Hand-over note: visit to a polar survey contractor

They map ice and coast for research stations, build and mend their own field equipment, and want drawings they can make from. They need a fixed-wing survey drone with its own field catapult, 40 sets a year.

**Camera.** They own the cameras: body 113 x 65 x 40 mm, lens 29 mm long, 1/4-20 tripod socket in the base. Allow 0.6 kg. It looks straight down and must stay level while the aircraft rolls 20° or pitches 12°.

**Flight.** One hour in still air at about 17 m/s. Electric drive, 500 W at 14.8 V, to suit the chargers in camp. Gusts and pull-ups reach 4 g. A fault in the motor's circuit must not take away steering or recovery.

**Launch.** Snow or rough ice, no runway, and no power or gas at the launcher. The aircraft must leave at no less than 1.2 times its stall speed. No hand force above 150 N to ready it, or 60 N to fire it, from beside the line of flight. It must not fire by accident, nor without an aircraft aboard. Crews carry 16 mm ground stakes and 8 mm tent pegs; hold it down with those.

**Landing.** Often only 20 m of clear ground. It should sink at no more than 8 m/s and land level, with the lens at least 10 mm off flat ground.

**Climate.** Down to -20 °C, with blown snow.

**Transport.** Two people carry everything from a small aircraft or sledge. The whole set, without stakes and pegs, stays under 20 kg. Nothing packs longer than 1.6 m. Span is 2.3 m at most, for the tent they rig it in.

They change batteries and cameras outdoors and want both out without taking the aircraft apart.

The designer's answer:

**From stall speed to launch energy**

Camera, battery, structure and recovery gear add up to about 5.8 kg, and I size the launcher for that. A wing of 0.39 m² fits the span limit. At a lift coefficient of 1.25 it stalls at √(2 × 57 N / (1.225 × 0.39 × 1.25)) = 13.8 m/s, so the aircraft must leave at 16.6 m/s or more. That is 800 J in the aircraft alone.

**Storing it by hand**

A weight falling 2 m would have to be 41 kg, twice the whole set. Compressed air needs a supply the site lacks. An 18 mm braided elastic weighs 0.8 kg and stores enough: about 680 N mean over 2.45 m is 1,660 J. I expect 1,410 J back, less about 75 J for climb and friction. With carriage and cord, 7.6 kg moves, so it leaves at √(2 × 1,335 / 7.6) = 18.7 m/s. Leads, paint and a camera of the full 0.6 kg may add 0.2 kg; it then leaves at √(2 × 1,335 / 7.8) = 18.5 m/s, still 1.32 times a stall speed of 14.0 m/s. The later sums keep to 5.8 kg; the 0.2 kg would raise the wings' load at 4 g by 3 % and the sink rate by 2 %, and shorten the flight from 67 to 65 minutes.

The price is acceleration. The cord peaks at 1,190 N, nearly 16 g. A 10 g launch needs 3.9 m of pull. The extra rail, at 1.2 kg/m, with another joint and more cord adds about 2 kg and uses up the mass limit. I keep the short rail and build for 16 g, with half as much again at the instant of release.

A doubled rope halves the pull to 595 N. On a 20 mm rope radius and a 115 mm crank that is 103 N, about 130 N with friction, for 39 turns. The drum is a capstan with three and a half wraps, so it stores no rope. A pawl holds it, and the tail goes to a cleat.

**Rail, head and buffer**

The elastic turns round two sheaves at the head, so the rail carries 2 × 1,190 N in compression. A 50 x 50 x 2.3 tube over 3 m buckles at π² × 69,000 × 166,800 / 3,000² = 12.6 kN. It splits into 980, 1,020 and 1,060 mm lengths on inner sleeves.

Four flanged acetal rollers trap the rail. The carriage arrives with ½ × 1.58 × 18.7² = 276 J. A hollow polyurethane bump stop rated for 480 J meets a slotted aluminium block, with an estimated peak of 8.2 kN. Two M10 bolts through a solid plug take that into the rail.

**A hook that needs an aircraft**

A hook holds the carriage's 10 mm latch pin. The pin bends under 1,190 × 72 / 4 = 21 N m, or 218 MPa, so it is hardened 420 stainless. The catch is undercut by 20°, so the load draws it shut. Opening it takes (1,190 N × tan 28.5° × 50 mm + 4 N m of spring) / 0.88 m, about 41 N at the lever, which the operator presses down from beside the launcher. A cord gives more distance, but its pull must be turned downwards at a peg.

Fired empty, the carriage would bring about 1,170 J, which the buffer can't take. Only 162 mm of rail is left after the elastic goes slack, too little for a brake. So a sprung bar blocks the hook, and a lug under the aircraft pushes it clear as the aircraft slides home. A separate safety pin blocks the hook's heel.

**Propeller out of harm's way**

A nose propeller of this size, 284 mm, would reach 66 mm below the belly, and a blade that stopped pointing down would strike the ground. I put it behind the pod on a pylon, where its tips pass 29 mm over the tail boom. The V-tail needs two servos and lifts its tips away from the snow.

**Thin nylon on carbon tubes**

Moulded laminate would be lighter. It needs moulds for every left and right shell, and separate ribs, hinges and servo bays. At 40 sets I sinter the shells in PA12, with 0.9 mm wing skins and those features grown in. The process asks for ways out for the powder, and for lengths that stand in a powder bed, so each wing has three.

Carbon spars carry the bending. Over a wing's length nylon shrinks about 4 mm more than carbon at -20 °C, so the spar is bonded only at the root and ends short of the tip. At 4 g each wing lifts 114 N at about 0.42 m, 48 N m. The joiner, a solid 16 mm aluminium bar, sees 48,000 / 402 = 119 MPa against 240 MPa yield. The 16 g launch bends it backwards about as hard, and the peak at release, 72 N m, gives 72,000 / 402 = 179 MPa if it takes that alone. The wings' root faces and screws share it; how much is to be tested. A 16 x 2 mm tube would save 0.15 kg, but without their help it would see 262 MPa, which is past yield.

**Camera through the belly**

Two direct-drive motors turn a roll frame and a pitch cradle, to stops at 25° and 15°. The body sits 5.3 mm above the axes to balance its lens. Left central, each 1 g of sideways jolt would cost 0.03 N m of the motors' 0.08 N m. Rubber isolators carry the gimbal; a snubber and a saddle catch it in launch and landing.

**Power and steering**

500 W at 14.8 V is 34 A, so the controller and its fuse are 60 A. Gimbal, avionics and servos have fuses of their own. At 25 m/s an aileron needs roughly 0.1 N m and its servo is rated for 0.3; a ruddervator needs less, against 0.2.

Wing leads join through keyed plugs as the wings slide on. Tail leads run inside the boom.

**Coming down in 20 m**

Sliding in at stall speed on ice with friction 0.2 takes 13.8² / (2 × 0.2 × 9.81) = 49 m. A 2.5 m² parachute needs no run. A servo frees the hatch, and a spring throws out the pack with 60 N falling to 32 N over 30 mm, 1.4 J. The riser's two legs meet over the balance point, so the aircraft hangs level.

**Making, building and servicing**

No metal piece needs a die of its own. Tubes and bars are sawn or bent, plates laser-cut and bent, wheels and pins turned. Inner frames are laser-cut plywood that slots together. Motors, servos, radios, battery, bearings, carbon tubes, elastic and parachute are bought.

Modem, power board and skids go on the rear pod first, then the chassis with gimbal, battery, nose, tail, deck, parachute and camera. The wings go on with one screw each, the propeller last. On the launcher, the carriage goes on the rear rail before the release, the winch and the other rail lengths, and the head comes last. For a battery change, two screws free the nose, which slides off forward. The camera drops out below once its screw is undone through a hole in the pod's side.

**The brief, line by line**

- Camera, 0.6 kg, 20° and 12°: met, with 25° and 15°. The pitch motor's 50 g sit 45 mm beside the roll axis and take 0.022 N m of the roll motor's 0.08.
- One hour: to be tested. At a lift-to-drag ratio of 10, 60 % drive efficiency and 8 W for electronics, 80 % of the 237 Wh battery lasts about 67 minutes; cold will shorten it.
- 500 W, 14.8 V: met. Separate circuits: each has its fuse, but that the motor's fuse blows before the battery's own protection trips is to be tested.
- 4 g: met by calculation in joiner and spar. Past the joiner's end the spar carries 80 N at 0.35 m, 28,000 / 197 = 142 MPa, where carbon tube bears about 500. Its 0.9 mm wall there and the glued laps need a proof load.
- Launch speed: 1.35 times stall by calculation; to be tested, above all with cold elastic.
- Hand forces: 41 N at the lever, met by calculation; 130 N at the crank, met by calculation with a warm elastic. A cold one pulls harder, so the crank's force is to be measured at -20 °C, and the drum made slimmer if it passes 150 N. Firing by cord is to be tested. No power or gas at the launcher: met.
- Accidental and empty firing: prevented only while neither a hand nor ice holds the interlock's finger back, so not met. If one does, an empty shot destroys the buffer. Before the design is released, the hook needs a second block that only an aircraft frees and that the same hand or ice can't hold back as well. It must act only once the slack carriage has latched, as the hook has to swing for that, and both must be tried iced up.
- Stakes and pegs: they fit, with a 17 mm socket and 8.5 mm holes; their hold in snow is to be tested.
- Landing: about 6.6 m/s, to be tested, as are the level attitude and the drift within 20 m. Fully tilted and sagging 4 mm on its rubber, the lens reaches 4 mm below the belly line and the skids 17 mm, which leaves 13 mm: met.
- -20 °C: the wing allows for it; elastic and battery are to be tested. So is blown snow, because the belly is open round the lens.
- Under 20 kg: about 17 kg by estimate, 18 with elastic and rope, and up to 0.2 more for leads, paint and a heavier camera: met by estimate, to be confirmed by weighing a full set.
- 1.6 m packed: met, with 1.41 m for the front rail with folded legs. The release lever must come off its two bolts first; with it on, the rear section is too long.
- Span: 2.09 m, met.
- Battery access: met. Camera access: its way out is clear, but whether its trigger lead has slack enough to be unplugged below the belly is to be tested.

The 16 g launch stays open: the contractor must say whether their cameras bear it, with half as much again at release. If they don't, the rail must grow and the set lose that mass elsewhere. A folded leg forced past its stop will mark its shoe or the yoke, so that stop must be made stronger. The model doesn't yet have the hook's second block, which is needed before release.

design.py (build123d, millimetres) builds the pieces and their assembly, and ends with product, the parts list, where each made piece names the folder of its shop programs. Its other words: bodies: what moves as one, the first standing still; joins: how the copies of a body hold; joints: a tree, each at 0 in the pose drawn; stops: copies that meet at the end of a range; loops: pins that close a linkage; couples: gears, screws, belts and cables; followers: pushed along until they touch; springs: their two ends; cables: drawn only; order: each copy with the way it comes from, and how far; show: about six seconds of the product at work; yearly: how many are made in a year; spec: the ratings, loads, sizes and flows of such a product; drives: what moves each axis; tools: tool points with their payload. Part 1 of 5:

FILE: design.py
"""Fixed-wing survey drone on its bungee catapult.

Launcher sizes lie in the rail's frame: x aft from the rail's low end, z up from its axis.
Aircraft sizes lie in the aircraft's frame: x aft from the nose, z up from the belly.
"""

import functools
import math
from bisect import bisect
from collections import namedtuple
from itertools import accumulate

from build123d import *


X, Y, Z = Vector(1, 0, 0), Vector(0, 1, 0), Vector(0, 0, 1)
sin, cos, tan = ((lambda angle, f=f: f(math.radians(angle))) for f in (math.sin, math.cos, math.tan))

# ---------------------------------------------------------------- threads and standard parts
PITCH = {2: 0.4, 2.5: 0.45, 3: 0.5, 4: 0.7, 5: 0.8, 6: 1, 8: 1.25, 10: 1.5}
CLEAR = {2.2: 2.5, 2.5: 2.9, 2.9: 3.3, 3: 3.4, 4: 4.5, 5: 5.5, 6: 6.6, 8: 9, 10: 10.5}
PILOT = {2.2: 1.7, 2.9: 2.3}
DRILL_POINT = 118
INSERT_D, INSERT_L = 4, 4  # M3 heat-set insert
LONG_INSERT_D, LONG_INSERT_L = 5, 8  # M4 heat-set insert
RIVET_NUT_D, RIVET_NUT_L = 6, 10  # M4 rivet nut with a flush head
B608, B623 = (8, 12.5, 22, 7), (3, 5.2, 10, 4)  # bore, inner ring, outside, width
LEAD_IN = 0.5
BOND = 0.15  # glue line
PRESS_IN_METAL, PRESS_IN_PLASTIC, SLIP = 0.01, 0.09, 0.02  # interference and play on the diameter

# ---------------------------------------------------------------- rail
SLOPE = 15.5
TUBE, TUBE_WALL, TUBE_CORNER = 50, 2.3, 1
HALF = TUBE / 2
REAR_RAIL, MIDDLE_RAIL, FRONT_RAIL = 980, 1020, 1060
RAIL_LENGTH = REAR_RAIL + MIDDLE_RAIL + FRONT_RAIL
RAIL_CHAMFER = 0.5  # round the sawn ends, which are handled at every set-up
SLEEVE, SLEEVE_WALL, SLEEVE_LENGTH = 45, 2, 240
JOINT_BOLT, BOLT_HOLE = 17, 6.2
CORE_D, CORE_SPIGOT, CORE_PLAY, CORE_THREAD = 12, 9, 0.1, 15  # the stepped pins across the tubes
PLUG, PLUG_CHAMFER, FRONT_PLUG_LENGTH, REAR_PLUG_LENGTH = 45, 1, 80, 44
FRONT_PLUG_PROUD = 1  # keeps a hand off the inner edge of the rail's end

# ---------------------------------------------------------------- head and legs
SHEAVE_X, SHEAVE_Z = -3058, 57
SHEAVE_D, SHEAVE_WIDTH, SHEAVE_ROOT, SHEAVE_GROOVE = 42, 34, 24, 19
WHEEL_BORE, AXLE_SHOULDER, AXLE_THREAD, WHEEL_SPACER = 16, 11, 12, 4.9
BRACKET_T, BRACKET_BEND, BRACKET_END, BRACKET_NOSE = 3, 3, -2968, 21
HEAD_BOLT, HEAD_BOLTS, HEAD_BOLT_LENGTH, HEAD_WASHER = 10, (-3019, -2995), 80, 2
BLOCK_X, BLOCK_LENGTH, BLOCK_WIDTH, BLOCK_HEIGHT, CORD_SLOT, CORD_SLOT_FLOOR = -3032, 80, 38, 40, 19, 15  # the buffer block stands 16 out of its bracket, so that the carriage stops short of the yoke
YOKE_X, YOKE_WIDTH, YOKE_T, YOKE_BEND, YOKE_WING = -2998, 76, 4, 5, 112
YOKE_SCALLOPS = [[(-39, 8), (-23, 26, 10), (-23, 80, 10), (-39, 96)], [(39, 32), (19, 56, 10), (19, YOKE_WING + 1), (39, YOKE_WING + 1)]]  # along the rail, down the wing
TIE_FROM, TIE_TO = -YOKE_WIDTH / 2, 19
SPLAY, RAKE = 32, 4
LEG_PIVOT, LEG_PIVOT_HOLE = 78, 8.2  # down the yoke's wing
LEG_D, LEG_WALL, LEG_LENGTH, LEG_STUB = 35, 1.5, 1364, 66
SHOE_WIDTH, SHOE_DEPTH, SHOE_WALL, SHOE_LENGTH, SHOE_BOLTS = 40, 26, 2.5, 96, (13, 42)
LEG_PLUG_LENGTH, LEG_CAP, LEG_THREAD, DISC_SPRING_T = 80, 2, 19, 1
FOOT_SPIGOT, FOOT_SHANK, FOOT_PEG_HOLE = 25, 16, 8.5
STOP_REACH, STOP_ARM = SHOE_WIDTH / 2 + 5, 56  # to the middle of an M6 head
OPEN_STOP = (STOP_REACH * cos(RAKE) + STOP_ARM * sin(RAKE), LEG_PIVOT - STOP_ARM * cos(RAKE) + STOP_REACH * sin(RAKE))
FOLDED_STOP = (-27.5, LEG_PIVOT + STOP_REACH)
BRACKET_Z = HALF + YOKE_T
BLOCK_Z = BRACKET_Z + BRACKET_T

# ---------------------------------------------------------------- post, winch and release
POST_X, POST_CLEAR = -36, 8
POST_SPACER_SUNK = 0.3  # under each face of the post, so that foot and cheeks seat on the tube
CHEEK_T = 4
CHEEK_Y = HALF + CHEEK_T
CHEEK_OUTLINE = [(30, -148, 6), (-19, -162, 6), (-28, -132, 8), (-86, -124, 14), (-86, -90, 14), (-50, -64, 10), (-50, 58, 4), (1, 58, 12), (1, 6, 10), (20, -14, 9)]  # closed by the flank that the interlock's bar bears on
CHEEK_RAIL_BOLTS = [(x, z) for x in (-36, -11) for z in (15, -15)]
FOOT_T, FOOT_BEND, FOOT_FRONT, FOOT_REAR, FOOT_RIM = 3, 3, 30, 82, 19
FOOT_EAR, FOOT_EAR_Z, FOOT_BOLT_CIRCLE = 20, 46, 24
SOCKET_X, SOCKET_D, SOCKET_HEIGHT = 55, 42, 46
PEG_HOLE, PEG_Y, PEG_LEAN, PEG_FLARE, SOLE_HOLE = 17, 7, 18, 8, 18
SOCKET_SCREWS, COUNTERSINK = (-15, 15), 9
CLEAT_Z, CLEAT, CLEAT_SCREWS, CLEAT_SEAT = 135, (100, 14, 22), (-11, 11), 8  # length, width, height
WINCH, PAWL_PIVOT, ANCHOR = (-66, -106), (-20, -74), (-10, -138)
SHAFT_D, SHAFT_PLAY, SHAFT_FLATS, SHAFT_SHORT, FLAT_PLAY, BUSH_D, BUSH_FLANGE = 12, 0.05, 9, 0.4, 0.25, 14, 1
DRUM_D, DRUM_BARREL, DRUM_WIDTH, DRUM_FLANGE, DRUM_PIN_D, DRUM_PIN_Z = 50, 32, 47.2, 2.5, 4, -4
DRUM_RAMP, DRUM_RAMP_D = 6, 37
STEEL_T, CRANK_T = 4, 6
RATCHET_Y, RATCHET_TEETH, RATCHET_TIP, RATCHET_ROOT, RATCHET_ANGLE = 31, 12, 24, 20, 90
PAWL_EAR, PAWL_EAR_R, PAWL_EYE, PAWL_BOSS, TAB_REACH, TAB_BOSS = (-16, -9), 3, 2, 10, 11, 7
PAWL_SPRING_D, PAWL_SPRING_WIRE, PAWL_SPRING_COILS, PAWL_SPRING_FREE = 7, 0.7, 28, 32
PIVOT_D, PIVOT_HOLE, PAWL_BUSH_FLANGE, PAWL_BUSH_LENGTH = 10, 10.2, 16, 6.4
CRANK_Y, CRANK_RADIUS, CRANK_ANGLE, KNOB_D, KNOB_LENGTH = -61, 115, 187, 30, 42
ANCHOR_D, ANCHOR_NECK, ANCHOR_LENGTH, ANCHOR_FLANGE = 24, 12, 16, 3.5
HOOK_PIVOT, HOOK_T, HOOK_SWING, HOOK_BUSH_D = (-12, 42), 6, 10.5, 14
HOOK_TAIL, HOOK_BITE, HOOK_UNDERCUT, HOOK_RAMP = 60, 3.5, 20, 20  # the catch reaches HOOK_BITE under the middle of the pin
HOOK_HEEL = (-HOOK_PIVOT[0] + HOOK_TAIL * sin(HOOK_SWING)) / cos(HOOK_SWING)  # meets the rail's plug at full swing
SAFETY_D, SAFETY_HOLE, SAFETY_PLAY, SAFETY_LENGTH = 8, 8.3, 0.3, 66
SAFETY = (HOOK_PIVOT[0] + HOOK_HEEL - SAFETY_PLAY - SAFETY_D / 2, -15)  # in the way of the hook's heel
LOCK_PIVOT, LOCK_ANGLE, LOCK_SWING, LOCK_ANCHOR = (-34, -54), 25, 3.5, CHEEK_RAIL_BOLTS[-1]  # the interlock; it blocks the hook along LOCK_ANGLE
LOCK_BAR, LOCK_BITE, LOCK_PLAY, LOCK_BEND = (46, 60), 2.5, 0.4, 8  # the bar lies from and to this far from the pivot
LOCK_BOSS, LOCK_ARM, LOCK_ROOT, LOCK_EAR = 10, (-31, -22), -15, (36, -22)
LOCK_FINGER, LOCK_FINGER_WIDTH, LOCK_FINGER_BEND = [(-22, -16), (-22, 48), (0, 61), (19, 122), (19, 162)], 6.5, 7  # its middle line passes between the cheek's nuts
LOCK_BUSH_FLANGE, LOCK_BUSH_LENGTH = 1.5, 5.8
LOCK_SPRING_D, LOCK_SPRING_WIRE, LOCK_SPRING_COILS, LOCK_SPRING_FREE = 6.5, 0.8, 15, 23
TANG, TANG_RISE, TANG_LENGTH, TANG_WIDTH, TANG_BOLTS, TANG_HOLE = (38, -6), 2.3, 56, 11.3, (14, 42), 4.2
LEVER_D, LEVER_WALL, LEVER_STRAIGHT, LEVER_BEND, LEVER_BEND_R, LEVER_END = 16, 1.5, 677, 20, 200, 162
GRIP_D, GRIP_BORE, GRIP_LENGTH = 22, 15.5, 118
SPRING_D, SPRING_WIRE, SPRING_COILS, SPRING_FREE, SPRING_POCKET, SPRING_POCKET_D = 16, 2, 12, 68, 36, 18
ROPE_D = 8
CORD_D, CORD_TAUT = 18, 13.5  # the elastic is drawn as thin as it is when stretched
TACKLE_X, TACKLE_Z, TACKLE_DIP, TACKLE_TRAVEL = -2868, -70, 1.2, 2460
SNAP_LENGTH, SNAP_WIDTH, SNAP_WIRE, SNAP_CORNER = 68, 30, 6, 9.5
PULLEY_D, PULLEY_ROOT, PULLEY_WIDTH = 26, 18, 10

# ---------------------------------------------------------------- carriage
PLATE_Y, PLATE_T, PLATE_BEND = 36, 4, 15
PLATE_FRONT, PLATE_TOP_REAR, PLATE_LOW_REAR, PLATE_HALF = -256, -44, -58, 62
JOGGLE, JOGGLE_FROM, JOGGLE_TO = 15, 70, 138
ARM_Y = PLATE_Y + (JOGGLE_TO - JOGGLE_FROM) * tan(JOGGLE)
FRONT_ARM, FRONT_ARM_TOP = (-234, -190, -227, -209), 167  # root from and to, tip from and to
REAR_ARM, REAR_ARM_TOP = (-88, -58, -76, -64), 160
ARM_ROOT_R = 5  # runs out below the joggle
UPPER_ROLLERS, LOWER_ROLLERS, ROLLER_Z, ROLLER_PLAY = (-152, -107), (-228, -84), 42, 0.7  # the lower rollers clear the steps at the rail's joints
ROLLER_TREAD, ROLLER_D, ROLLER_WIDTH, ROLLER_GAP = 33.9, 42, 62, 51
LATCH_X, LATCH_D, LATCH_PLAY = -55, 10, 1.8
NOSE_BLOCK_X, NOSE_BLOCK_T, NOSE_BLOCK_Z, NOSE_SCREWS, NOSE_THREAD = -210, 12, (29, 79), (41, 57), 11
BUFFER_D, BUFFER_TIP, BUFFER_BORE, BUFFER_LENGTH, BUFFER_TAPER = 44, 34, 21.5, 130, 20
CORD_Z, FERRULE_D, FERRULE_SPIGOT, FERRULE_FLANGE, FERRULE_HOLE = 55, 22, 30, (30, 4), 22.5
PLUNGER_LENGTH, PLUNGER_BALL, PLUNGER_STROKE, PLUNGER_BITE = 16, 4.5, 1.5, 1.2  # M8 ball plunger
HOLDER, HOLDER_FRONT, HOLDER_SCREWS = (22, 13, 15), 7, [(10, 3.5), (10, 11.5)]
PAD_LENGTH, PAD_INNER, PAD_HEIGHT, PAD_DEPTH, PAD_LIP = 22, 40, 6, 10, 4
STROKE = NOSE_BLOCK_X - BUFFER_LENGTH - (BLOCK_X + BLOCK_LENGTH)
CRADLE = (-460, 0, 168)  # where the aircraft's origin lies

# ---------------------------------------------------------------- pod
POD = [(0, -44, 44, 35, 117, (2.2, 2.2), 76), (90, -52, 52, 22, 123, (2.5, 2.8), 72), (150, -59, 59, 8, 126, (2.8, 3.6), 66),
       (220, -62, 62, 1, 126, (3.2, 5), 60), (290, -62, 62, 0, 126, (4.6, 5), 60), (395, -62, 62, 0, 126, (5, 5), 60),
       (435, -56, 56, 0, 126, (5, 5), 60), (465, -42, 42, 1, 126, (5, 4.5), 60), (485, -26, 26, 3, 126, (5, 4), 60)]
POD_DOME, POD_WALL, POD_END = 50, 1.5, 485
CAP_SEAM, CAP_LAP, POD_SEAM, POD_LAP, LAP_PLAY, LAP_WALL = 56, 6, 222, 10, 0.25, 2
SEAT_X, SEAT_Z, SEAT_T = 284.5, 110, 2.5  # wing seat
DECK_SCREW_SPOTS, DECK_SCREW_SEAT, DECK_BOSS, DECK_BOSS_FOOT = ((326, 53.5), (416, 51)), 118, 8, 80  # right over the walls
DECK_SCREWS = [(x, s * y) for x, y in DECK_SCREW_SPOTS for s in (-1, 1)]
DECK_SCREW_HOLE, DECK_SCREW_POCKET = 4.8, 8  # M4, ISO 273 coarse and DIN 974
DECK_PEGS, DECK_PEG_D, DECK_PEG_HOLE, DECK_PEG_SLOT = [(376, -51), (376, 51)], 5, 5.2, 6.6  # the left peg locates in a hole, the right one clocks in a slot
SEAT_OPENING = [(260, 18), (290, 18), (290, 45), (394, 45), (394, 56), (406, 56), (406, 45), (428, 45), (460, 35), (480, 18)]  # notched for the wings' leads
BULKHEAD_LUGS = [(y * s, z) for y, z in ((46, 15), (40, 108)) for s in (-1, 1)]
NOSE_SCREW, NOSE_SCREW_Y = (217, 77), 61.4
PITOT_D, PITOT_WALL, PITOT_LENGTH, PITOT_Z = 4, 0.5, 46, POD[0][6]
PITOT_FUNNEL, PITOT_HOLDER_X, PITOT_HOLDER, PITOT_TAB = (14, 4, 12), 29, (16, 9), (10, 5)
AIR_INLET, AIR_INLET_D = (262, 54), 11
SWITCH, SWITCH_Z = (240, 29), 126
BELLY_HOLE_X, BELLY_HOLE = 306, (104, 94, 24)  # length, width, corner: the camera tilts out through it
CAMERA_WAY, ACCESS_D = (118, 70, 4), 13  # the camera drops out through the belly once its screw is out
STRAKE = (372, 408, 39, 50, -2)  # rubs on the rear pads: x, y, underside
PAD_FRAME_T, PAD_FRAME = 3, [(34, 20, 10), (62, 48)]  # takes the rear pads' push from the strakes into the walls: y and z of its upper edge
LOCK_LUG = (28, 27, 37, -12)  # pushes the interlock's finger back: length, y, underside
FAIRING = [(446, -16, 16, -6, 26, 2.2, 9), (484, -20, 20, -7, 36, 2.2, 9), (512, -17, 17, -6, 28, 2.1, 9), (548, -14, 14, -5, 23, 2, 9)]
BOOM_D, BOOM_BORE, BOOM_Z, BOOM_FROM, BOOM_TO = 25, 23, 9, 472, 1090
BOOM_FRAME_T, BOOM_FRAME = 3, [(34, 30, 10), (50, 70)]  # ties the front of the boom's socket to the walls: y and z of its upper edge
END_POST = [(470, 32), (479, 15)]  # fills each rear corner of the pod, beside the modem: x and y of its inner face
TAIL_LEAD_HOLE, PLUG_WAY = 465, 10  # a servo's plug passes PLUG_WAY
NOSE_SKID = [(66, -17, 17, 3, 44, 2.6, 24), (100, -17, 17, 0, 40, 2.6, 20), (134, -14, 14, 5, 34, 2.4, 20)]
SIDE_SKID = [(160, 6), (196, -8, 60), (246, -17, 10), (259, -16, 5), (259, 24), (205, 30, 60)]
SKID_Y, SKID_SCREWS = (42, 52.5), (229, 251)
LONGERON = [(224, 15), (264, 15), (286, 10), (390, 8)]  # takes the skid's screws, and carries the launch pin's pull aft past the belly's opening: x and z of its upper edge
SKID_LAND, SKID_LIP = 1.2, 0.8  # the tip is cut back and the lip against the pod is rounded, where they would run out to a feather
LUG, LUG_D, LUG_LENGTH = (239, -9), 6, 136  # launch pin
REAR_SKID = [(486, 0), (504, -19, 20), (532, -23, 14), (546, -6, 4), (546, 0)]
TAIL_SKID = [(1032, 0), (1036, -12, 6), (1118, -31, 30), (1140, -30, 8), (1142, 0)]
SKID_T = 12

# ---------------------------------------------------------------- deck, hatch and pylon
RIM_Z, HATCH_WALL, WELL_WALL, WELL_FLOOR, WELL = 142, 1.2, 2, 112, (288, 458)
HUMP = [(x, -w, w, 2 * RIM_Z - top, top, 2.3, RIM_Z) for x, w, top in ((245, 37, 180), (310, 48, 194), (350, 51, 197), (410, 48, 188), (450, 40, 173), (492, 27, 160))]
HUMP_ENDS = dict(start=(36, "dome"), end=(22, "dome"))
HATCH_PIN, HATCH_PIN_D, HATCH_SWING, HATCH_FORK, HATCH_FORK_R, HATCH_EAR = (496, 147), 2, 70, 13.2, 4.5, (13.5, 18)
EJECTOR_X, EJECTOR_D, EJECTOR_T, EJECTOR_STEM, EJECTOR_STROKE, EJECTOR_SEAT, EJECTOR_GUIDE = 398, 62, 3, 8, 30, 114, (106, 124)
EJECTOR_SPRING_D, EJECTOR_WIRE, EJECTOR_COILS, EJECTOR_FREE, EJECTOR_FITTED = 44, 2.2, 3, 82, 18
HATCH_SKIRT, BRIDLE_EYE = 3.5, (280, 178)
HATCH_FRAMES, HATCH_FRAME_T, HATCH_FRAME_DEPTH = (WELL[0] + 2, WELL[1] - 2), 2, 14  # one at each end of the pack
HATCH_BEAD_WIDTH, HATCH_BEAD_HEIGHT = 3.5, 5  # inside the rim
SHELF_TOP, RISER_D, RISER_EYE_X, RISER_EYE_R, RISER_EYE_BAR = 128, 4, 468, 10, 8  # the eye for the riser's rear leg stands on the shelf behind the well
LATCH, LATCH_SHELF, LATCH_ARM, LATCH_GAP = (272, -8), 134, 15, 0.1
LATCH_SERVO = (29, 13, 30)
PYLON = [(110, 500, 26, 17), (142, 529, 24, 16), (193, 553, 23, 15)]  # height, middle, half length, half width
PYLON_WALL = 2
THRUST_Z, NACELLE_FROM, NACELLE_TO, NACELLE_D = 193, 524, 578, 46
MOUNT_SPIGOT, MOUNT_LENGTH, MOUNT_FLANGE, MOUNT_BORE, MOUNT_HOLE, MOUNT_SCREW_X = 40, 10, 3, 33, 10, 573
MOTOR_CROSS, MOTOR_VENT, MOTOR_VENT_CIRCLE = 25, 7, 24  # four M3 on a 25 mm cross
MOTOR_D, MOTOR_BASE, MOTOR_LENGTH, PROP_SHAFT = 42, 7, 35, 6
PROP_R, PROP_HUB, PROP_HUB_LENGTH, PROP_ANGLE = 142, 26, 11, -95
BLADE = [(10, 13, 7, 40), (28, 16, 5, 40), (55, 25, 3.6, 29), (85, 23, 2.8, 19), (115, 16, 2, 14), (134, 9, 1.4, 12), (PROP_R, 3, 0.9, 11)]  # radius, chord, thickness, pitch angle
SPINNER_D, SPINNER_LENGTH, SPINNER_THREAD, SPINNER_BAR = 18, 22, 10, (3, 17)
SPINNER_SPOT_D, SPINNER_SPOT_FLATS = 4, 8  # a spot face at each mouth of the cross hole, for the drill to start on

# ---------------------------------------------------------------- wing and tail
Station = namedtuple("Station", "y lead chord thick camber tilt rise")
Servo = namedtuple("Servo", "length thick height offset")
DIHEDRAL, INCIDENCE, CAMBER, TRAILING_EDGE = 3, 2, 0.03, 1
SPAR_X, SPAR_Z = 350, 123
WING_ROOT, WING_TIP = Station(64, 285, 240, 27.5, CAMBER, INCIDENCE, -4), Station(990, 294, 150, 16, CAMBER, INCIDENCE, -2.4)
WING_SPLITS, WING_LAP, LIP_WALL, SPIGOT_WALL = (417, 795), 10, 1.6, 1.2
SKIN, RIB, END_RIB, ROOT_RIB, TIP_RIB, RIB_BAYS = 0.9, 1.5, 2, 4, 9, (6, 6, 3)
SPAR = [(WING_ROOT.y, 18, 16.2), (260, 18, 16.2), (984, 9, 7.4)]  # along the span, outside, bore
SPAR_COLLAR = 30  # the spar is bonded here only, and ends short of the tip: the nylon shrinks 4 mm along it at -20 C
JOINER_D, JOINER_ARM, JOINER_BEND = 16, 250, 100  # a solid bar: a tube would yield at the launch's peak
WING_PLUG_X, TONGUE_X, WING_PIN_X = 400, 432, 462
TONGUE, WING_PIN_D, WING_PIN_LENGTH, WING_PIN_OUT = (12, 16, 6), 6, 30, 12
WING_PLUG = (16, 10, 8)
TIP_FAIRING = [Station(1008, 300, 142, 15, CAMBER, INCIDENCE, -2.4), Station(1021, 316, 122, 13, CAMBER, INCIDENCE, -2.4), Station(1030, 340, 96, 10, CAMBER, INCIDENCE, -2.4)]
LOW_FIN = [(-2, 1025, 346, 430, 7), (-30, 1029, 364, 420, 6), (-76, 1037, 384, 424, 4.5), (-86, 1039, 402, 426, 3)]  # height, span, front, rear, thickness
TOP_FIN = [(-1, 1025, 348, 424, 6), (14, 1029, 368, 418, 5), (25, 1033, 382, 424, 4), (30, 1035, 400, 430, 3)]
TIP_SCREWS = (372, 392)
AILERON_HINGE, RUDDER_HINGE = 0.76, 0.62  # share of the chord
TAIL_DIHEDRAL = 25
TAIL_ROOT, TAIL_TIP = Station(0, 1037, 153, 17, 0, 0, 0), Station(344, 1122, 80, 8.4, 0, 0, 0)
TAIL_CAP = [Station(353, 1128, 73, 7, 0, 0, 0), Station(358, 1142, 56, 4.5, 0, 0, 0)]
TAIL_STUB, RUDDER_FROM, TAIL_BAYS = 20, 40, 4
TAIL_VENTS, TAIL_VENT = (52, 90, 115, 168, 212, 250, 277, 333), 14  # two for each bay, in the hinge's gap, to blow the powder out
TAIL_SPAR_X, TAIL_SPAR_D, TAIL_SPAR_FROM, TAIL_SPAR_TO, TAIL_LEAD_X = 1114, 5, 4, 225, 1096
TAIL_SLEEVE = [(1026, 13.6), (1040, 15), (1130, 15), (1180, 7), (1186, 3)]  # x, radius
END_GAP, HINGE_GAP, HINGE_WIRE, HINGE_HOLE, KNUCKLE, KNUCKLE_PLAY = 1.5, 0.7, 1.5, 1.7, 5, 0.3
AILERON_LINK, RUDDER_LINK = 480, 62  # where the horns stand along the span
LINK, HORN, HORN_T, HORN_HOLE, HORN_BUSH, ROD_D, ROD_LENGTH = 47, 16, 2, 1.65, 2.4, 2, 27
CLEVIS_PIN, CLEVIS_LENGTH, CLEVIS_FORK, CLEVIS_HALF = 1.6, 15, 6, 2.7
WING_SERVO, TAIL_SERVO = Servo(30, 10, 35, 7), Servo(23, 8, 27, 6)
SERVO_TOP, SERVO_LUG, SERVO_SCREW, SERVO_SPLINE = -4, 6, 3.5, 5

# ---------------------------------------------------------------- inside the pod
PLY, SLOT_PLAY = 4, 0.15
BULKHEAD_X, FORMER_X, SHELF_X = POD_SEAM - POD_LAP - PLY, 88, 18
FLOOR_Z, TRAY_Z, SHELF_Z, WEB_Y, WEB_Z = 30, 103, 80.5, 39.5, (46, 88)
FLOOR_HALF, TRAY_HALF, SHELF_HALF, TAB_HALF, WEB_TAB = 30, 26, 22, 14, (57, 77)
LEAD_HOLE, LEAD_HOLE_D, LEAD_SLIT, BATTERY_SOCKET = (46, 93), 15, 6, (-48, 72)
STOP_T, STOP_HALF, STOP_Z, STOP_WINDOW, STOP_HOLE = 6, 36, (36, 98), (36, 26), 7
BATTERY, STRAP_X, STRAP_WIDTH, STRAP_T, STRAP_LAP = (105, 76, 65), 128, 20, 1.2, 60
AUTOPILOT, AUTOPILOT_X, FOAM_T = (54, 38, 13), 177, 2
CAMERA_AT, CAMERA_RISE = (300, 0, 51), 5.3  # where the gimbal's axes cross; the camera's body stands higher, to balance its lens
PITCH_RANGE, ROLL_RANGE, PITCH_STOP, ROLL_STOP = 15, 25, (17, 22, 15), (10, 22)  # the stops lie from and to this far from the axis
CAMERA, LENS_D, LENS_LENGTH, TRIPOD_X = (113, 65, 40), 52, 29, 13  # 1/4-20 tripod socket
CRADLE_HALF, CRADLE_WALL, CRADLE_MOTOR_WALL = 22, 3, 4
GIMBAL_MOTOR_D, GIMBAL_MOTOR_LENGTH, GIMBAL_CIRCLE = 34.5, 15.7, 19
FRAME_HALF, FRAME_WALL, FRAME_HEIGHT, FRAME_IDLER, FRAME_IDLER_WALL = 64, 4, 18, -41, 5
PITCH_MOTOR_Y = CAMERA[1] / 2 + 0.5 + CRADLE_MOTOR_WALL
YOKE_FRONT, YOKE_FRONT_WALL, YOKE_BEAM = -69, 6, (10, 48, 56)
YOKE_FOOT, SNUBBER_D, SNUBBER_GAP, SADDLE_X, SADDLE_GAP = 15, 20, 3, (384.5, 390.5), 4
SADDLE_BACK, SADDLE_BRACE_T, SADDLE_BRACE_Z = (389, 391.5), 3, (35, 26)  # the brace falls from the saddle's back to the boom's frame
ISOLATOR_D, ISOLATOR_LENGTH, ISOLATORS = 10, 13, [(y, z) for y in (-28, 28) for z in (-25, 35)]
VOLTS, WATTS = 14.8, 500
BOARD_AT, BOARD, BOARD_CORNER = (425, 0, 40), (66, 64, 1.6), 3
BOARD_HOLES = [(x, y) for x in (-28, 28) for y in (-27, 27)]
POWER_SOCKETS, HARNESS_SOCKET = [(-27, -13.5), (27, -13.5)], (-29, 9)
POWER_PITCH, POWER_PIN = 7.2, 4.5  # XT60
SERVO_SOCKETS = [(x, 28, 0) for x in (-19, -9.5, 0, 9.5, 19)] + [(29, 15, 90)]
MODEM_CASE, ANTENNA_Z, ANTENNA_ELBOW, ANTENNA_HEIGHT = (11, 28, 52), 48, 100, 104
ESC, ESC_X, PHASE_HOLE = (52, 26, 12), 432, (463, 479)


# ================================================================ modelling helpers
def outline(*corners):
    """A flat face through corners (x, y), or (x, y, radius) where they are rounded."""
    points, ends = [Vector(c[0], c[1]) for c in corners], []
    for k, corner in enumerate(corners):
        p, a, b = points[k], (points[k - 1] - points[k]).normalized(), (points[(k + 1) % len(points)] - points[k]).normalized()
        if len(corner) == 2:
            ends.append((p, None, p))
            continue
        half, r = a.get_angle(b) / 2, corner[2]
        ends.append((p + a * r / tan(half), p + (a + b).normalized() * (r / sin(half) - r), p + b * r / tan(half)))
    edges = []
    for (start, middle, end), after in zip(ends, ends[1:] + ends[:1]):
        if middle is not None:
            edges.append(Edge.make_three_point_arc(start, middle, end))
        if (after[0] - end).length > 1e-6:
            edges.append(Edge.make_line(end, after[0]))
    face = Face(Wire(edges))
    return face if face.normal_at().Z > 0 else -face


def both_halves(corners):
    """The corners of one half of an outline, and their mirror image in y."""
    return [*corners, *((x, -y, *rest) for x, y, *rest in corners[::-1])]


def slab(x0, x1, y0, y1, z0, z1):
    return Solid.make_box(x1 - x0, y1 - y0, z1 - z0, Plane((x0, y0, z0)))


def rod(a, b, d, d_end=None):
    a, b = Vector(a), Vector(b)
    base, length = Plane(a, z_dir=b - a), (b - a).length
    return Solid.make_cylinder(d / 2, length, base) if d_end in (None, d) else Solid.make_cone(d / 2, d_end / 2, length, base)


def along_y(face, y0, y1):
    """An outline in x and z, drawn out from y0 to y1."""
    return Solid.extrude(Plane.XZ.offset(-y0) * face, Y * (y1 - y0))


def along_x(face, x0, x1):
    """An outline in y and z, drawn out from x0 to x1."""
    return Solid.extrude(Plane.YZ.offset(x0) * face, X * (x1 - x0))


def along_z(face, z0, z1):
    return Solid.extrude(Plane.XY.offset(z0) * face, Z * (z1 - z0))


def between(x0, x1):
    return slab(x0, x1, -200, 200, -100, 300)


def cut(*solids):
    add(list(solids), mode=Mode.SUBTRACT)


def hole(start, way, d, depth, point=False):
    """A hole from start; with point, it ends in the drill's cone."""
    end = Vector(start) + way * depth
    cut(rod(start, end, d), *([rod(end, end + way * (d / 2 / tan(DRILL_POINT / 2)), d, 0)] if point else []))


def through(spots, way, d, reach=70):
    """Holes that run right through, both ways from their spots."""
    cut(*(rod(Vector(p) - way * reach, Vector(p) + way * reach, d) for p in spots))


def tapped(start, way, d, depth):
    """A blind thread, drilled three pitches deeper."""
    hole(start, way, d - PITCH[d], depth + 3 * PITCH[d], point=True)
    hole(start, way, d, depth)


def turn(*profile, at=(0, 0, 0)):
    """Revolves a half section (radius, z) about the upright through at."""
    revolve(Pos(at) * (Plane.XZ * outline(*profile)), Axis(at, Z))


def circle_of(count, diameter, start=0):
    return [(diameter / 2 * cos(start + k * 360 / count), diameter / 2 * sin(start + k * 360 / count)) for k in range(count)]


def folded(line, t, radius):
    """The section of a bent sheet about its middle line, with the inside radius of its bends."""
    points = [Vector(*p) for p in line]
    ways = [(b - a).normalized() for a, b in zip(points, points[1:])]
    left, right = [], []
    for p, a, b in zip(points, [ways[0], *ways], [*ways, ways[-1]]):
        across = Z.cross((a + b).normalized()) * (t / 2 / cos(a.get_angle(b) / 2))
        bend = a.cross(b).Z
        for edge, side in ((left, 1), (right, -1)):
            q = p + across * side
            edge.append((q.X, q.Y, radius + t * (bend * side < 0)) if abs(bend) > 1e-6 else (q.X, q.Y))
    return outline(*left, *right[::-1])


def spot(at, z=Z, x=None):
    return Location(Plane(Vector(at), z_dir=z, x_dir=x) if x is not None else Plane(Vector(at), z_dir=z))


def flip(place):
    """The same place on the other side of the centre plane."""
    plane, other = Plane(place), lambda v: Vector(v.X, -v.Y, v.Z)
    return spot(other(plane.origin), other(plane.z_dir), other(plane.x_dir))


def pair(frame, *places):
    """Places on the left, then on the right."""
    return [frame * flip(p) for p in places] + [frame * p for p in places]


def left_hand(shape):
    return shape.mirror(Plane.XZ)


def point(place, *p):
    return (place * Pos(*p)).position


def way(place, v):
    return point(place, *v) - place.position


def section(x, y0, y1, z0, z1, n, mid, slope, side):
    """The outline across X at x: y0 to y1 wide at height mid, z0 to z1 high. n: 2 an ellipse, 3 full, 6 nearly square; (above, below) if they differ. Both halves lean in from mid by slope, the draft."""
    y, half, edges = (y0 + y1) / 2, (y1 - y0) / 2, []
    for high, power in zip((z1 - mid, z0 - mid), n if isinstance(n, tuple) else (n, n)):
        if abs(high) < 1e-6:
            edges.append(Edge.make_line((x, y1, mid), (x, y0, mid)))
            continue
        lean = min(slope * abs(high), 0.6 * half)
        turns = [k * math.pi / 400 for k in range(401)]
        rise = [abs(math.sin(t)) ** (2 / power) if 0 < k < 400 else 0 for k, t in enumerate(turns)]
        fine = [Vector(x, y + (half - lean * r) * math.copysign(abs(math.cos(t)) ** (2 / power), math.cos(t)), mid + high * r) for t, r in zip(turns, rise)]
        run = [0, *accumulate((b - a).length for a, b in zip(fine, fine[1:]))]
        spots = [(bisect(run, s := run[-1] * k / 12) - 1, s) for k in range(1, 12)]
        points = [fine[0], *(fine[i] + (fine[i + 1] - fine[i]) * ((s - run[i]) / (run[i + 1] - run[i])) for i, s in spots), fine[-1]]
        ways = [Vector(0, -lean, way * high).normalized() * (run[-1] / 12) for way in (1, -1)]
        edges.append(Edge.make_spline(points, ways, parameters=list(range(13)), scale=False))
    return Wire([edges[side < 0], Edge.make_line((x, y0, mid), (x, y1, mid))] if side else edges)


def rounded(s, depth, how):
    """Rows that close the end s over depth: a "dome", a barrel about "y" or "z" (which narrows at its tip, for draft), or "flat" with an edge of that radius."""
    x, y0, y1, z0, z1, n, mid = s
    y, out = (y0 + y1) / 2, []
    for f in (0.12, 0.2, 0.3, 0.4, 0.5, 0.6, 0.7, 0.8, 0.87, 0.93, 0.97, 0.99, 1):
        fy, fz = {"dome": (f, f), "y": (1, f), "z": (f, 1 - (1 - f) ** 4 * 1.3), "flat": (1, 1)}[how]
        edge = abs(depth) * (1 - f) * (how == "flat")
        out.append((x + depth * (1 - math.sqrt(1 - f * f)), y + (y0 - y) * fy + edge, y + (y1 - y) * fy - edge, mid + (z0 - mid) * fz + edge, mid + (z1 - mid) * fz - edge, n, mid))
    return out


def even(rows):
    """Rows at even steps, on curves that pass through the given ones and never overshoot them: a loft through uneven sections bulges."""
    flat = [(*r[:5], *(r[5] if isinstance(r[5], tuple) else (r[5], r[5])), r[6]) for r in rows]
    steps = [math.hypot(b[0] - a[0], max(abs(v - u) for u, v in zip(a[1:5], b[1:5]))) for a, b in zip(flat, flat[1:])]
    rates = [[(v - u) / h for u, v in zip(a, b)] for a, b, h in zip(flat, flat[1:], steps)]
    slopes = [rates[0], *([2 * p * q / (p + q) if p * q > 0 else 0 for p, q in zip(a, b)] for a, b in zip(rates, rates[1:])), rates[-1]]
    out, count = [], min(max(round(sum(steps) / 15), 20), 40)
    for i in range(count):
        s, k = i * sum(steps) / (count - 1), 0
        while k < len(steps) - 1 and s > steps[k]:
            s, k = s - steps[k], k + 1
        t, h = s / steps[k], steps[k]
        r = [(1 + 2 * t) * (1 - t) ** 2 * a + t * (1 - t) ** 2 * h * p + t * t * (3 - 2 * t) * b + t * t * (t - 1) * h * q for a, b, p, q in zip(flat[k], flat[k + 1], slopes[k], slopes[k + 1])]
        out.append((*r[:5], (r[5], r[6]), r[7]))
    return out


def laid(rows, wall, start, end, past):
    rows = [(*r[:5], r[5] if len(r) > 5 else 2.5, r[6] if len(r) > 6 else (r[3] + r[4]) / 2) for r in rows]
    if wall:
        slope = lambda k, i: (rows[min(k + 1, len(rows) - 1)][i] - rows[max(k - 1, 0)][i]) / (rows[min(k + 1, len(rows) - 1)][0] - rows[max(k - 1, 0)][0])
        rows = [(r[0], *(r[i] + wall * math.hypot(1, slope(k, i)) * (1 if i % 2 else -1) for i in range(1, 5)), *r[5:]) for k, r in enumerate(rows)]
    for way, how in ((1, start), (-1, end)):
        first, rest = (rows[0], rows[1:]) if way > 0 else (rows[-1], rows[-2::-1])
        first = (first[0] + way * (wall if how else -past * bool(wall)), *first[1:])
        rows = ((rounded(first, way * max(how[0] - wall, 1), how[1]) if how else [first]) + rest)[::way]
    return even(rows)


def body(rows, wall=0.0, start=None, end=None, side=0, past=1.0, draft=0, at=Plane.XY):
    """A smooth solid along X through rows (x, y0, y1, z0, z1, n, mid); n and mid may be left off; mid = z0 (a flat bottom) is for solid bodies with square or dome ends only.
    start, end: (depth, "dome", "y", "z" or "flat") closes that end inside the first or last x, round or with an edge radius, and the next row lies further in than depth; None cuts it square and leaves it open.
    With wall: the room inside, which runs past an open end. side: 1 or -1 gives only what lies above or below mid; a room then reaches 1 past it, so that a half shell is the one less the other. at: where X, Y and Z lie."""
    rows = [(*r[:6], r[6] - side * bool(wall)) for r in laid(rows, wall, start, end, past)]
    near = [(rows[max(k - 1, 0)], rows[min(k + 1, len(rows) - 1)]) for k in range(len(rows))]
    steep = [min(math.hypot(1, max(abs(b[1] - a[1]), abs(b[2] - a[2])) / (b[0] - a[0])), 4) for a, b in near]
    return Solid.make_loft([at * section(*r, tan(draft) * s, side) for r, s in zip(rows, steep)])


# ================================================================ standard parts
def make_cap_screw(d, length):
    """ISO 4762"""
    head = {3: 5.5, 4: 7, 5: 8.5, 6: 10, 10: 16}[d] / 2
    with BuildPart() as screw:
        turn((0, -length), (d / 2, -length), (d / 2, 0), (head, 0), (head, 0.9 * d), (0.9 * head, d), (0, d))
        with BuildSketch(Plane.XY.offset(d)):
            RegularPolygon(0.46 * d, 6)
        extrude(amount=-0.55 * d, mode=Mode.SUBTRACT)
    return screw.part


def make_button_screw(d, length):
    """ISO 7380"""
    head, high = {2.5: 4.7, 3: 5.7, 4: 7.6, 5: 9.5, 6: 10.5, 8: 14}[d] / 2, 0.55 * d
    with BuildPart() as screw:
        turn((0, -length), (d / 2, -length), (d / 2, 0), (head, 0), (head, 0.15 * high), (0.9 * head, 0.4 * high), (0.45 * head, high), (0, high))
        with BuildSketch(Plane.XY.offset(high)):
            RegularPolygon(0.33 * d, 6)
        extrude(amount=-0.6 * high, mode=Mode.SUBTRACT)
    return screw.part


def make_countersunk_screw(d, length):
    """ISO 10642"""
    with BuildPart() as screw:
        turn((0, -length), (d / 2, -length), (d / 2, -0.62 * d), (1.12 * d, 0), (0, 0))
        with BuildSketch():
            RegularPolygon(0.33 * d, 6)
        extrude(amount=-0.44 * d, mode=Mode.SUBTRACT)
    return screw.part


def make_tapping_screw(d, length):
    with BuildPart() as screw:
        turn((0, -length), (0.1 * d, -length), (d / 2, 0.8 * d - length), (d / 2, 0), (0.95 * d, 0), (0.95 * d, 0.48 * d), (0.62 * d, 0.83 * d), (0, 0.83 * d))
    return screw.part


def make_lock_nut(d):
    """ISO 10511"""
    flats, body_height, height = {4: (7, 3.2, 5), 5: (8, 4.7, 6.2), 6: (10, 5.2, 7)}[d]
    with BuildPart() as nut:
        with BuildSketch():
            RegularPolygon(flats / 2, 6, major_radius=False)
        extrude(amount=body_height)
        add(rod(Z * body_height, Z * height, 0.94 * flats, 0.8 * flats))
        hole((0, 0, 0), Z, d, height)
    return nut.part


def make_ring(bore, outside, z0, z1):
    """Washers, bearing rings, inserts, tubes and the room that a coil spring takes."""
    with BuildPart() as ring:
        turn((bore / 2, z0), (outside / 2, z0), (outside / 2, z1), (bore / 2, z1))
    return ring.part


def make_bearing(size):
    """Inner and outer ring."""
    bore, inner, outside, width = size
    return make_ring(bore, inner, 0, width), make_ring(inner + 0.5, outside, 0, width)


def make_pin(d, length, lead_in=0.0):
    with BuildPart() as pin:
        Cylinder(d / 2, length, align=(Align.CENTER, Align.CENTER, Align.MIN))
        if lead_in:
            chamfer(pin.edges().filter_by(GeomType.CIRCLE), lead_in)
    return pin.part


def make_case(length, width, height, corner=2):
    """The case of a bought unit, standing on z = 0."""
    with BuildPart() as case:
        with BuildSketch():
            RectangleRounded(length, width, corner)
        extrude(amount=height)
    return case.part


# ================================================================ rail
def square_tube(size, wall, length, end_chamfer):
    with BuildPart() as tube:
        with BuildSketch(Plane.YZ):
            RectangleRounded(size, size, TUBE_CORNER)
            Rectangle(size - 2 * wall, size - 2 * wall, mode=Mode.SUBTRACT)
        extrude(amount=-length)
        chamfer([edge for face in tube.faces().filter_by(Axis.X) for edge in face.outer_wire().edges()], end_chamfer)
    return tube.part


# The holes of the sawn tubes, as (spot, way, diameter)
REAR_RAIL_HOLES = [((JOINT_BOLT - REAR_RAIL, 0, 0), Y, BOLT_HOLE), *(((x, 0, z), Y, BOLT_HOLE) for x, z in CHEEK_RAIL_BOLTS)]
MIDDLE_RAIL_HOLES = [((x, 0, 0), Y, BOLT_HOLE) for x in (-JOINT_BOLT, JOINT_BOLT - MIDDLE_RAIL)]
FRONT_RAIL_HOLES = [((-JOINT_BOLT, 0, 0), Y, BOLT_HOLE), *(((x + REAR_RAIL + MIDDLE_RAIL, 0, 0), Z, CLEAR[HEAD_BOLT]) for x in HEAD_BOLTS)]
SLEEVE_CORES = [(-SLEEVE_LENGTH / 2 + s * JOINT_BOLT, 0, 0) for s in (-1, 1)]


def drilled_tube(size, wall, length, holes):
    with BuildPart() as tube:
        add(square_tube(size, wall, length, RAIL_CHAMFER))
        for at, direction, d in holes:
            through([at], direction, d)
    return tube.part


def make_rear_rail():
    return drilled_tube(TUBE, TUBE_WALL, REAR_RAIL, REAR_RAIL_HOLES)


def make_middle_rail():
    return drilled_tube(TUBE, TUBE_WALL, MIDDLE_RAIL, MIDDLE_RAIL_HOLES)


def make_front_rail():
    return drilled_tube(TUBE, TUBE_WALL, FRONT_RAIL, FRONT_RAIL_HOLES)


def core_seats(spots):
    """A stepped pin enters by the wide hole in the right wall, and stops on the left wall."""
    through(spots, Y, CORE_SPIGOT + CORE_PLAY)
    for at in spots:
        hole(at, Y, CORE_D + CORE_PLAY, TUBE)


def stepped_pin(tube, wall, bore=0.0, sunk=(0.1, 0)):
    """Lies across a tube of that size; its spigot and its wide end are sunk so far under the outside."""
    r, spigot = CORE_D / 2, CORE_SPIGOT / 2
    tip, shoulder, end = sunk[0] - tube / 2, wall - tube / 2, tube / 2 - sunk[1]
    with BuildPart() as pin:
        turn((bore / 2, tip), (spigot - LEAD_IN, tip), (spigot, tip + LEAD_IN), (spigot, shoulder), (r - LEAD_IN, shoulder), (r, shoulder + LEAD_IN), (r, end), (bore / 2, end))
    return pin.part

def make_rail_sleeve():
    with BuildPart() as sleeve:
        add(square_tube(SLEEVE, SLEEVE_WALL, SLEEVE_LENGTH, LEAD_IN))
        core_seats(SLEEVE_CORES)
    return sleeve.part


def make_sleeve_core():
    """Bonded across the sleeve: the joint's screws draw the rail's walls against it, and leave no nut in the carriage's way."""
    with BuildPart() as core:
        add(stepped_pin(SLEEVE, SLEEVE_WALL))
        tapped(Z * SLEEVE / 2, -Z, 6, CORE_THREAD)
        tapped(Z * (0.1 - SLEEVE / 2), Z, 6, CORE_THREAD)
    return core.part


def make_front_plug():
    """Solid metal: it bears the squeeze of the head's bolts, and shares the buffer's blow with the rail's walls."""
    with BuildPart() as plug:
        add(slab(-FRONT_PLUG_PROUD, FRONT_PLUG_LENGTH, -PLUG / 2, PLUG / 2, -PLUG / 2, PLUG / 2))
        chamfer(plug.faces().sort_by(Axis.X)[-1].edges(), PLUG_CHAMFER)
        through([(x + RAIL_LENGTH, 0, 0) for x in HEAD_BOLTS], Z, CLEAR[HEAD_BOLT])
    return plug.part


def make_rear_plug():
    """Closes the rail and seats the release spring."""
    with BuildPart() as plug:
        add(slab(-REAR_PLUG_LENGTH, 0, -PLUG / 2, PLUG / 2, -PLUG / 2, PLUG / 2))
        chamfer(plug.faces().sort_by(Axis.X)[0].edges(), PLUG_CHAMFER)
        cut(rod((0, 0, 0), X * -SPRING_POCKET, SPRING_POCKET_D, SPRING_D + 0.6))
        through([(x, 0, z) for x, z in CHEEK_RAIL_BOLTS], Y, CLEAR[6])
    return plug.part


# ================================================================ head and legs
# The inner face of the yoke's right wing: x along the rail, y down the wing, z out of it
YOKE_WING_FACE = spot((0, HALF + YOKE_BEND * cos(SPLAY), HALF - YOKE_BEND + YOKE_BEND * sin(SPLAY)), (0, cos(SPLAY), sin(SPLAY)), X)
LEG_OFFSET = YOKE_T + SHOE_WALL + LEG_D / 2
RIGHT_LEG = Pos(YOKE_X) * YOKE_WING_FACE * spot((0, LEG_PIVOT, LEG_OFFSET), (-sin(RAKE), cos(RAKE), 0), Z) * Pos(0, 0, -LEG_STUB)


def wing_line(z, offset):
    """The middle line of a sheet that runs level at z, and then down both wings of the yoke."""
    start, end = point(YOKE_WING_FACE, 0, 0, offset), point(YOKE_WING_FACE, 0, YOKE_WING, offset)
    knee = start.Y + (start.Z - z) * tan(SPLAY)
    return [(-end.Y, end.Z), (-knee, z), (knee, z), (end.Y, end.Z)]


YOKE_LINE, TIE_LINE = wing_line(HALF + YOKE_T / 2, YOKE_T / 2), wing_line(-HALF - YOKE_T / 2, -YOKE_T / 2)
BRACKET_LINE = [(y * (HALF - BRACKET_T / 2), z) for y, z in ((-1, SHEAVE_Z + BRACKET_NOSE - BRACKET_Z), (-1, BRACKET_T / 2), (1, BRACKET_T / 2), (1, SHEAVE_Z + BRACKET_NOSE - BRACKET_Z))]


def wing_plate(line, x0, x1, holes, scallops=()):
    with BuildPart() as plate:
        add(along_x(folded(line, YOKE_T, YOKE_BEND), x0, x1))
        for corners in scallops:
            scallop = YOKE_WING_FACE * along_z(outline(*corners), -1, YOKE_T + 1)
            cut(scallop, left_hand(scallop))
        fillet([e for e in plate.edges() if abs(e.length - YOKE_T) < 1e-3 and abs(e.center().Y) > line[-1][0] - 0.1], 5)
        through([(x - YOKE_X, 0, 0) for x in HEAD_BOLTS], Z, CLEAR[HEAD_BOLT])
        for (x, down), d in holes:
            for place in pair(Location(), YOKE_WING_FACE * Pos(x, down)):
                through([place.position], way(place, Z), d, reach=2 * YOKE_T)
    return plate.part


def make_leg_yoke():
    return wing_plate(YOKE_LINE, -YOKE_WIDTH / 2, YOKE_WIDTH / 2, [((0, LEG_PIVOT), LEG_PIVOT_HOLE), (OPEN_STOP, BOLT_HOLE), (FOLDED_STOP, BOLT_HOLE)], YOKE_SCALLOPS)


def make_leg_tie():
    """Closes the yoke under the rail, so that the legs can't spread."""
    return wing_plate(TIE_LINE, TIE_FROM, TIE_TO, [((0, LEG_PIVOT), CLEAR[8]), (FOLDED_STOP, CLEAR[6])])


def make_pulley_bracket():
    length, axle = BRACKET_END - SHEAVE_X, SHEAVE_Z - BRACKET_Z
    with BuildPart() as bracket:
        add(along_x(folded(BRACKET_LINE, BRACKET_T, BRACKET_BEND), -BRACKET_NOSE, length))
        with BuildSketch(Plane.XZ):
            add(outline((0, -1), (length, -1), (length, axle + BRACKET_NOSE, 3), (0, axle + BRACKET_NOSE)))
            with Locations((0, axle)):
                Circle(BRACKET_NOSE)
                Circle(CLEAR[5] / 2, mode=Mode.SUBTRACT)
        extrude(amount=TUBE, both=True, mode=Mode.INTERSECT)
        through([(x - SHEAVE_X, 0, 0) for x in HEAD_BOLTS], Z, CLEAR[HEAD_BOLT])
    return bracket.part


def make_upper_buffer_block():
    """The anvil that the carriage's buffer strikes. The elastic runs through its slot, and the head's bolts end under it."""
    with BuildPart() as block:
        add(slab(0, BLOCK_LENGTH, -BLOCK_WIDTH / 2, BLOCK_WIDTH / 2, 0, BLOCK_HEIGHT))
        cut(slab(0, BLOCK_LENGTH, -CORD_SLOT / 2, CORD_SLOT / 2, CORD_SLOT_FLOOR, BLOCK_HEIGHT))
        through([(x - BLOCK_X, 0, 0) for x in HEAD_BOLTS], Z, HEAD_BOLT)
    return block.part


def wheel(outside, width, press):
    """A wheel with a seat for a 608 bearing in each end."""
    seat, shoulder = (B608[2] - press) / 2, width / 2 - B608[3]
    bore = [(seat + LEAD_IN, width / 2), (seat, width / 2 - LEAD_IN), (seat, shoulder), (WHEEL_BORE / 2, shoulder)]
    with BuildPart() as blank:
        turn(*both_halves([*outside, *bore]))
    return blank.part


def make_sheave():
    r, middle = SHEAVE_D / 2, SHEAVE_ROOT / 2 + SHEAVE_GROOVE / 2
    with BuildPart() as sheave:
        add(wheel([(r, SHEAVE_WIDTH / 2 - LEAD_IN), (r - LEAD_IN, SHEAVE_WIDTH / 2)], SHEAVE_WIDTH, PRESS_IN_METAL))
        with BuildSketch(Plane.XZ):
            with Locations((middle + r / 2, 0)):
                SlotCenterToCenter(r, SHEAVE_GROOVE)
        revolve(axis=Axis.Z, mode=Mode.SUBTRACT)
    return sheave.part


def axle(length, wheel_width):
    """Carries two 608 bearings against its shoulders, and spaces the plates."""
    r, shoulder = (B608[0] - SLIP) / 2, wheel_width / 2 - B608[3]
    with BuildPart() as shaft:
        turn(*both_halves([(AXLE_SHOULDER / 2, shoulder), (r, shoulder), (r, length / 2 - 0.3), (r - 0.3, length / 2), (0, length / 2)]))
        for s in (-1, 1):
            tapped(Z * s * length / 2, Z * -s, 5, AXLE_THREAD)
    return shaft.part


def make_wheel_spacer():
    """Shuts a bearing's inner ring in between the axle's shoulder and the plate."""
    return make_ring(B608[0] + 0.2, AXLE_SHOULDER, 0, WHEEL_SPACER)


def make_sheave_axle():
    return axle(TUBE - 2 * BRACKET_T, SHEAVE_WIDTH)


SHOE_BOLT_SPOTS, SHOE_BOLT_HOLE = [(0, 0, z) for z in SHOE_BOLTS], 5.2


def make_leg():
    with BuildPart() as leg:
        add(make_ring(LEG_D - 2 * LEG_WALL, LEG_D, 0, LEG_LENGTH))
        through(SHOE_BOLT_SPOTS, Y, SHOE_BOLT_HOLE)
        hole(Z * LEG_STUB, -X, LEG_PIVOT_HOLE, LEG_D)
    return leg.part


def make_leg_shoe():
    """A length of channel, which gives the leg a flat back to turn on."""
    back = -LEG_D / 2 - SHOE_WALL
    with BuildPart() as shoe:
        add(slab(back, back + SHOE_DEPTH, -SHOE_WIDTH / 2, SHOE_WIDTH / 2, 0, SHOE_LENGTH))
        cut(slab(-LEG_D / 2, LEG_D, -LEG_D / 2, LEG_D / 2, 0, SHOE_LENGTH))
        through(SHOE_BOLT_SPOTS, Y, SHOE_BOLT_HOLE)
        hole(Z * LEG_STUB, -X, LEG_PIVOT_HOLE, LEG_D)
    return shoe.part


LEG_PLUG_D = LEG_D - 2 * LEG_WALL - 2 * BOND


def make_leg_plug():
    r = LEG_PLUG_D / 2
    with BuildPart() as plug:
        turn((0, -LEG_CAP), (LEG_D / 2, -LEG_CAP), (LEG_D / 2, 0), (r, 0), (r, LEG_PLUG_LENGTH - 1), (r - 1, LEG_PLUG_LENGTH), (0, LEG_PLUG_LENGTH))
        through(SHOE_BOLT_SPOTS, Y, SHOE_BOLT_HOLE)
        tapped((-r, 0, LEG_STUB), X, 8, LEG_THREAD)
    return plug.part


def make_leg_foot():
    """Its round end sinks into the ground. An 8 mm tent peg through the cross hole holds it down as the launcher rears"""
    r = LEG_PLUG_D / 2
    with BuildPart() as foot:
        turn((0, -FOOT_SPIGOT), (r - 1, -FOOT_SPIGOT), (r, 1 - FOOT_SPIGOT), (r, 0), (LEG_D / 2, 0), (LEG_D / 2, FOOT_SHANK + LEG_D / 2, LEG_D / 2), (0, FOOT_SHANK + LEG_D / 2))
        through([Z * FOOT_SHANK / 2], X, FOOT_PEG_HOLE)
    return foot.part


# ================================================================ post, winch and release
RAIL_HEIGHT = LEG_D / 2 - point(Rot(0, SLOPE, 0) * RIGHT_LEG, 0, 0, LEG_LENGTH + FOOT_SHANK).Z
RAIL = Pos(0, 0, RAIL_HEIGHT) * Rot(0, SLOPE, 0)
POST = Pos(POST_X * cos(SLOPE))  # stands plumb
POST_TOP = point(RAIL, POST_X, 0, 0).Z - HALF / cos(SLOPE)
FOOT_BOLTS = [(x, FOOT_EAR_Z + z) for x, z in circle_of(3, FOOT_BOLT_CIRCLE, 270)]
POST_SPACERS = [*(point(POST.inverse() * RAIL, x, 0, z) for x, z in (PAWL_PIVOT, ANCHOR, LOCK_PIVOT)), *(Vector(x, 0, z) for x, z in FOOT_BOLTS)]
FOOT_TOP = FOOT_EAR_Z + FOOT_EAR
FOOT_LINE = [(y * (HALF + FOOT_T / 2), z) for y, z in ((-1, FOOT_TOP), (-1, FOOT_T / 2), (1, FOOT_T / 2), (1, FOOT_TOP))]


def make_post():
    with BuildPart() as post:
        with BuildSketch(Plane.XY.offset(POST_CLEAR)):
            RectangleRounded(TUBE, TUBE, TUBE_CORNER)
            Rectangle(TUBE - 2 * TUBE_WALL, TUBE - 2 * TUBE_WALL, mode=Mode.SUBTRACT)
        extrude(amount=POST_TOP + HALF)
        split(bisect_by=Plane(Z * POST_TOP, z_dir=(sin(SLOPE), 0, cos(SLOPE))), keep=Keep.BOTTOM)
        core_seats(POST_SPACERS)
        for z in CLEAT_SCREWS:
            hole((HALF, 0, CLEAT_Z + z), -X, RIVET_NUT_D, TUBE_WALL)
    return post.part


def make_post_spacer():
    """Keeps a bolt from crushing the post."""
    return stepped_pin(TUBE, TUBE_WALL, BOLT_HOLE, sunk=(POST_SPACER_SUNK, POST_SPACER_SUNK))


def make_foot_plate():
    with BuildPart() as foot:
        add(along_x(folded(FOOT_LINE, FOOT_T, FOOT_BEND), -FOOT_FRONT, FOOT_REAR))
        side = outline((-FOOT_FRONT, -1), (FOOT_REAR, -1), (FOOT_REAR, FOOT_RIM, 4), (FOOT_EAR, FOOT_RIM, 4), (FOOT_EAR, FOOT_TOP, FOOT_EAR),
                       (-FOOT_EAR, FOOT_TOP, FOOT_EAR), (-FOOT_EAR, FOOT_RIM, 4), (-FOOT_FRONT, FOOT_RIM, 4))
        extrude(Plane.XZ * side, amount=TUBE, both=True, mode=Mode.INTERSECT)
        through([(x, 0, z) for x, z in FOOT_BOLTS], Y, CLEAR[6])
        through([(SOCKET_X, PEG_Y, 0)], Z, SOLE_HOLE)
        for x in SOCKET_SCREWS:
            hole(X * (SOCKET_X + x), Z, CLEAR[4], FOOT_T)
            cut(rod(X * (SOCKET_X + x), (SOCKET_X + x, 0, COUNTERSINK / 2), COUNTERSINK, 0))
    return foot.part


def make_peg_socket():
    """Guides the 16 mm stake, which is driven 450 deep and bears the recoil on the sole's hole.
    The bore leans to the left, so that stake and hammer pass the rail, and is flared fore and aft, so that the stake can't prise it.
    Stake and pegs are site gear and are left out"""
    mouths = [Pos(0, PEG_Y - (z + FOOT_T / 2) * tan(PEG_LEAN), z) * Ellipse((PEG_HOLE + flare) / 2, PEG_HOLE / 2 / cos(PEG_LEAN)) for z, flare in ((0, 1), (SOCKET_HEIGHT, PEG_FLARE))]
    with BuildPart() as socket:
        turn((0, 0), (SOCKET_D / 2, 0), (SOCKET_D / 2, SOCKET_HEIGHT, 8), (0, SOCKET_HEIGHT))
        loft([mouth.face() for mouth in mouths], mode=Mode.SUBTRACT)
        for x in SOCKET_SCREWS:
            hole(X * x, Z, LONG_INSERT_D, LONG_INSERT_L + 3)
    return socket.part


def make_cleat():
    """The rope's tail is made fast on its horns before the operator lets go of it."""
    length, width, height = CLEAT
    with BuildPart() as cleat:
        add(along_y(outline(*((s * x, z, *r) for s in (1, -1) for x, z, *r in ((20, 0), (17, 12, 4), (length / 2, height - 5, 2), (length / 2, height, 2))[::s])), -width / 2, width / 2))
        for x in CLEAT_SCREWS:
            hole(X * x, Z, CLEAR[4], height)
            hole((x, 0, CLEAT_SEAT), Z, 8.2, height)
    return cleat.part


# The interlock in the rail's x and z: as it blocks the hook, and as the aircraft holds it
LOCK_SHUT = Pos(*LOCK_PIVOT) * Rot(0, 0, LOCK_ANGLE)
LOCK_OPEN = LOCK_SHUT * Rot(0, 0, -LOCK_SWING)


def corners_in(place, *corners):
    """The corners of an outline, moved to that place."""
    return [(*tuple(point(place, x, y, 0))[:2], *rest) for x, y, *rest in corners]
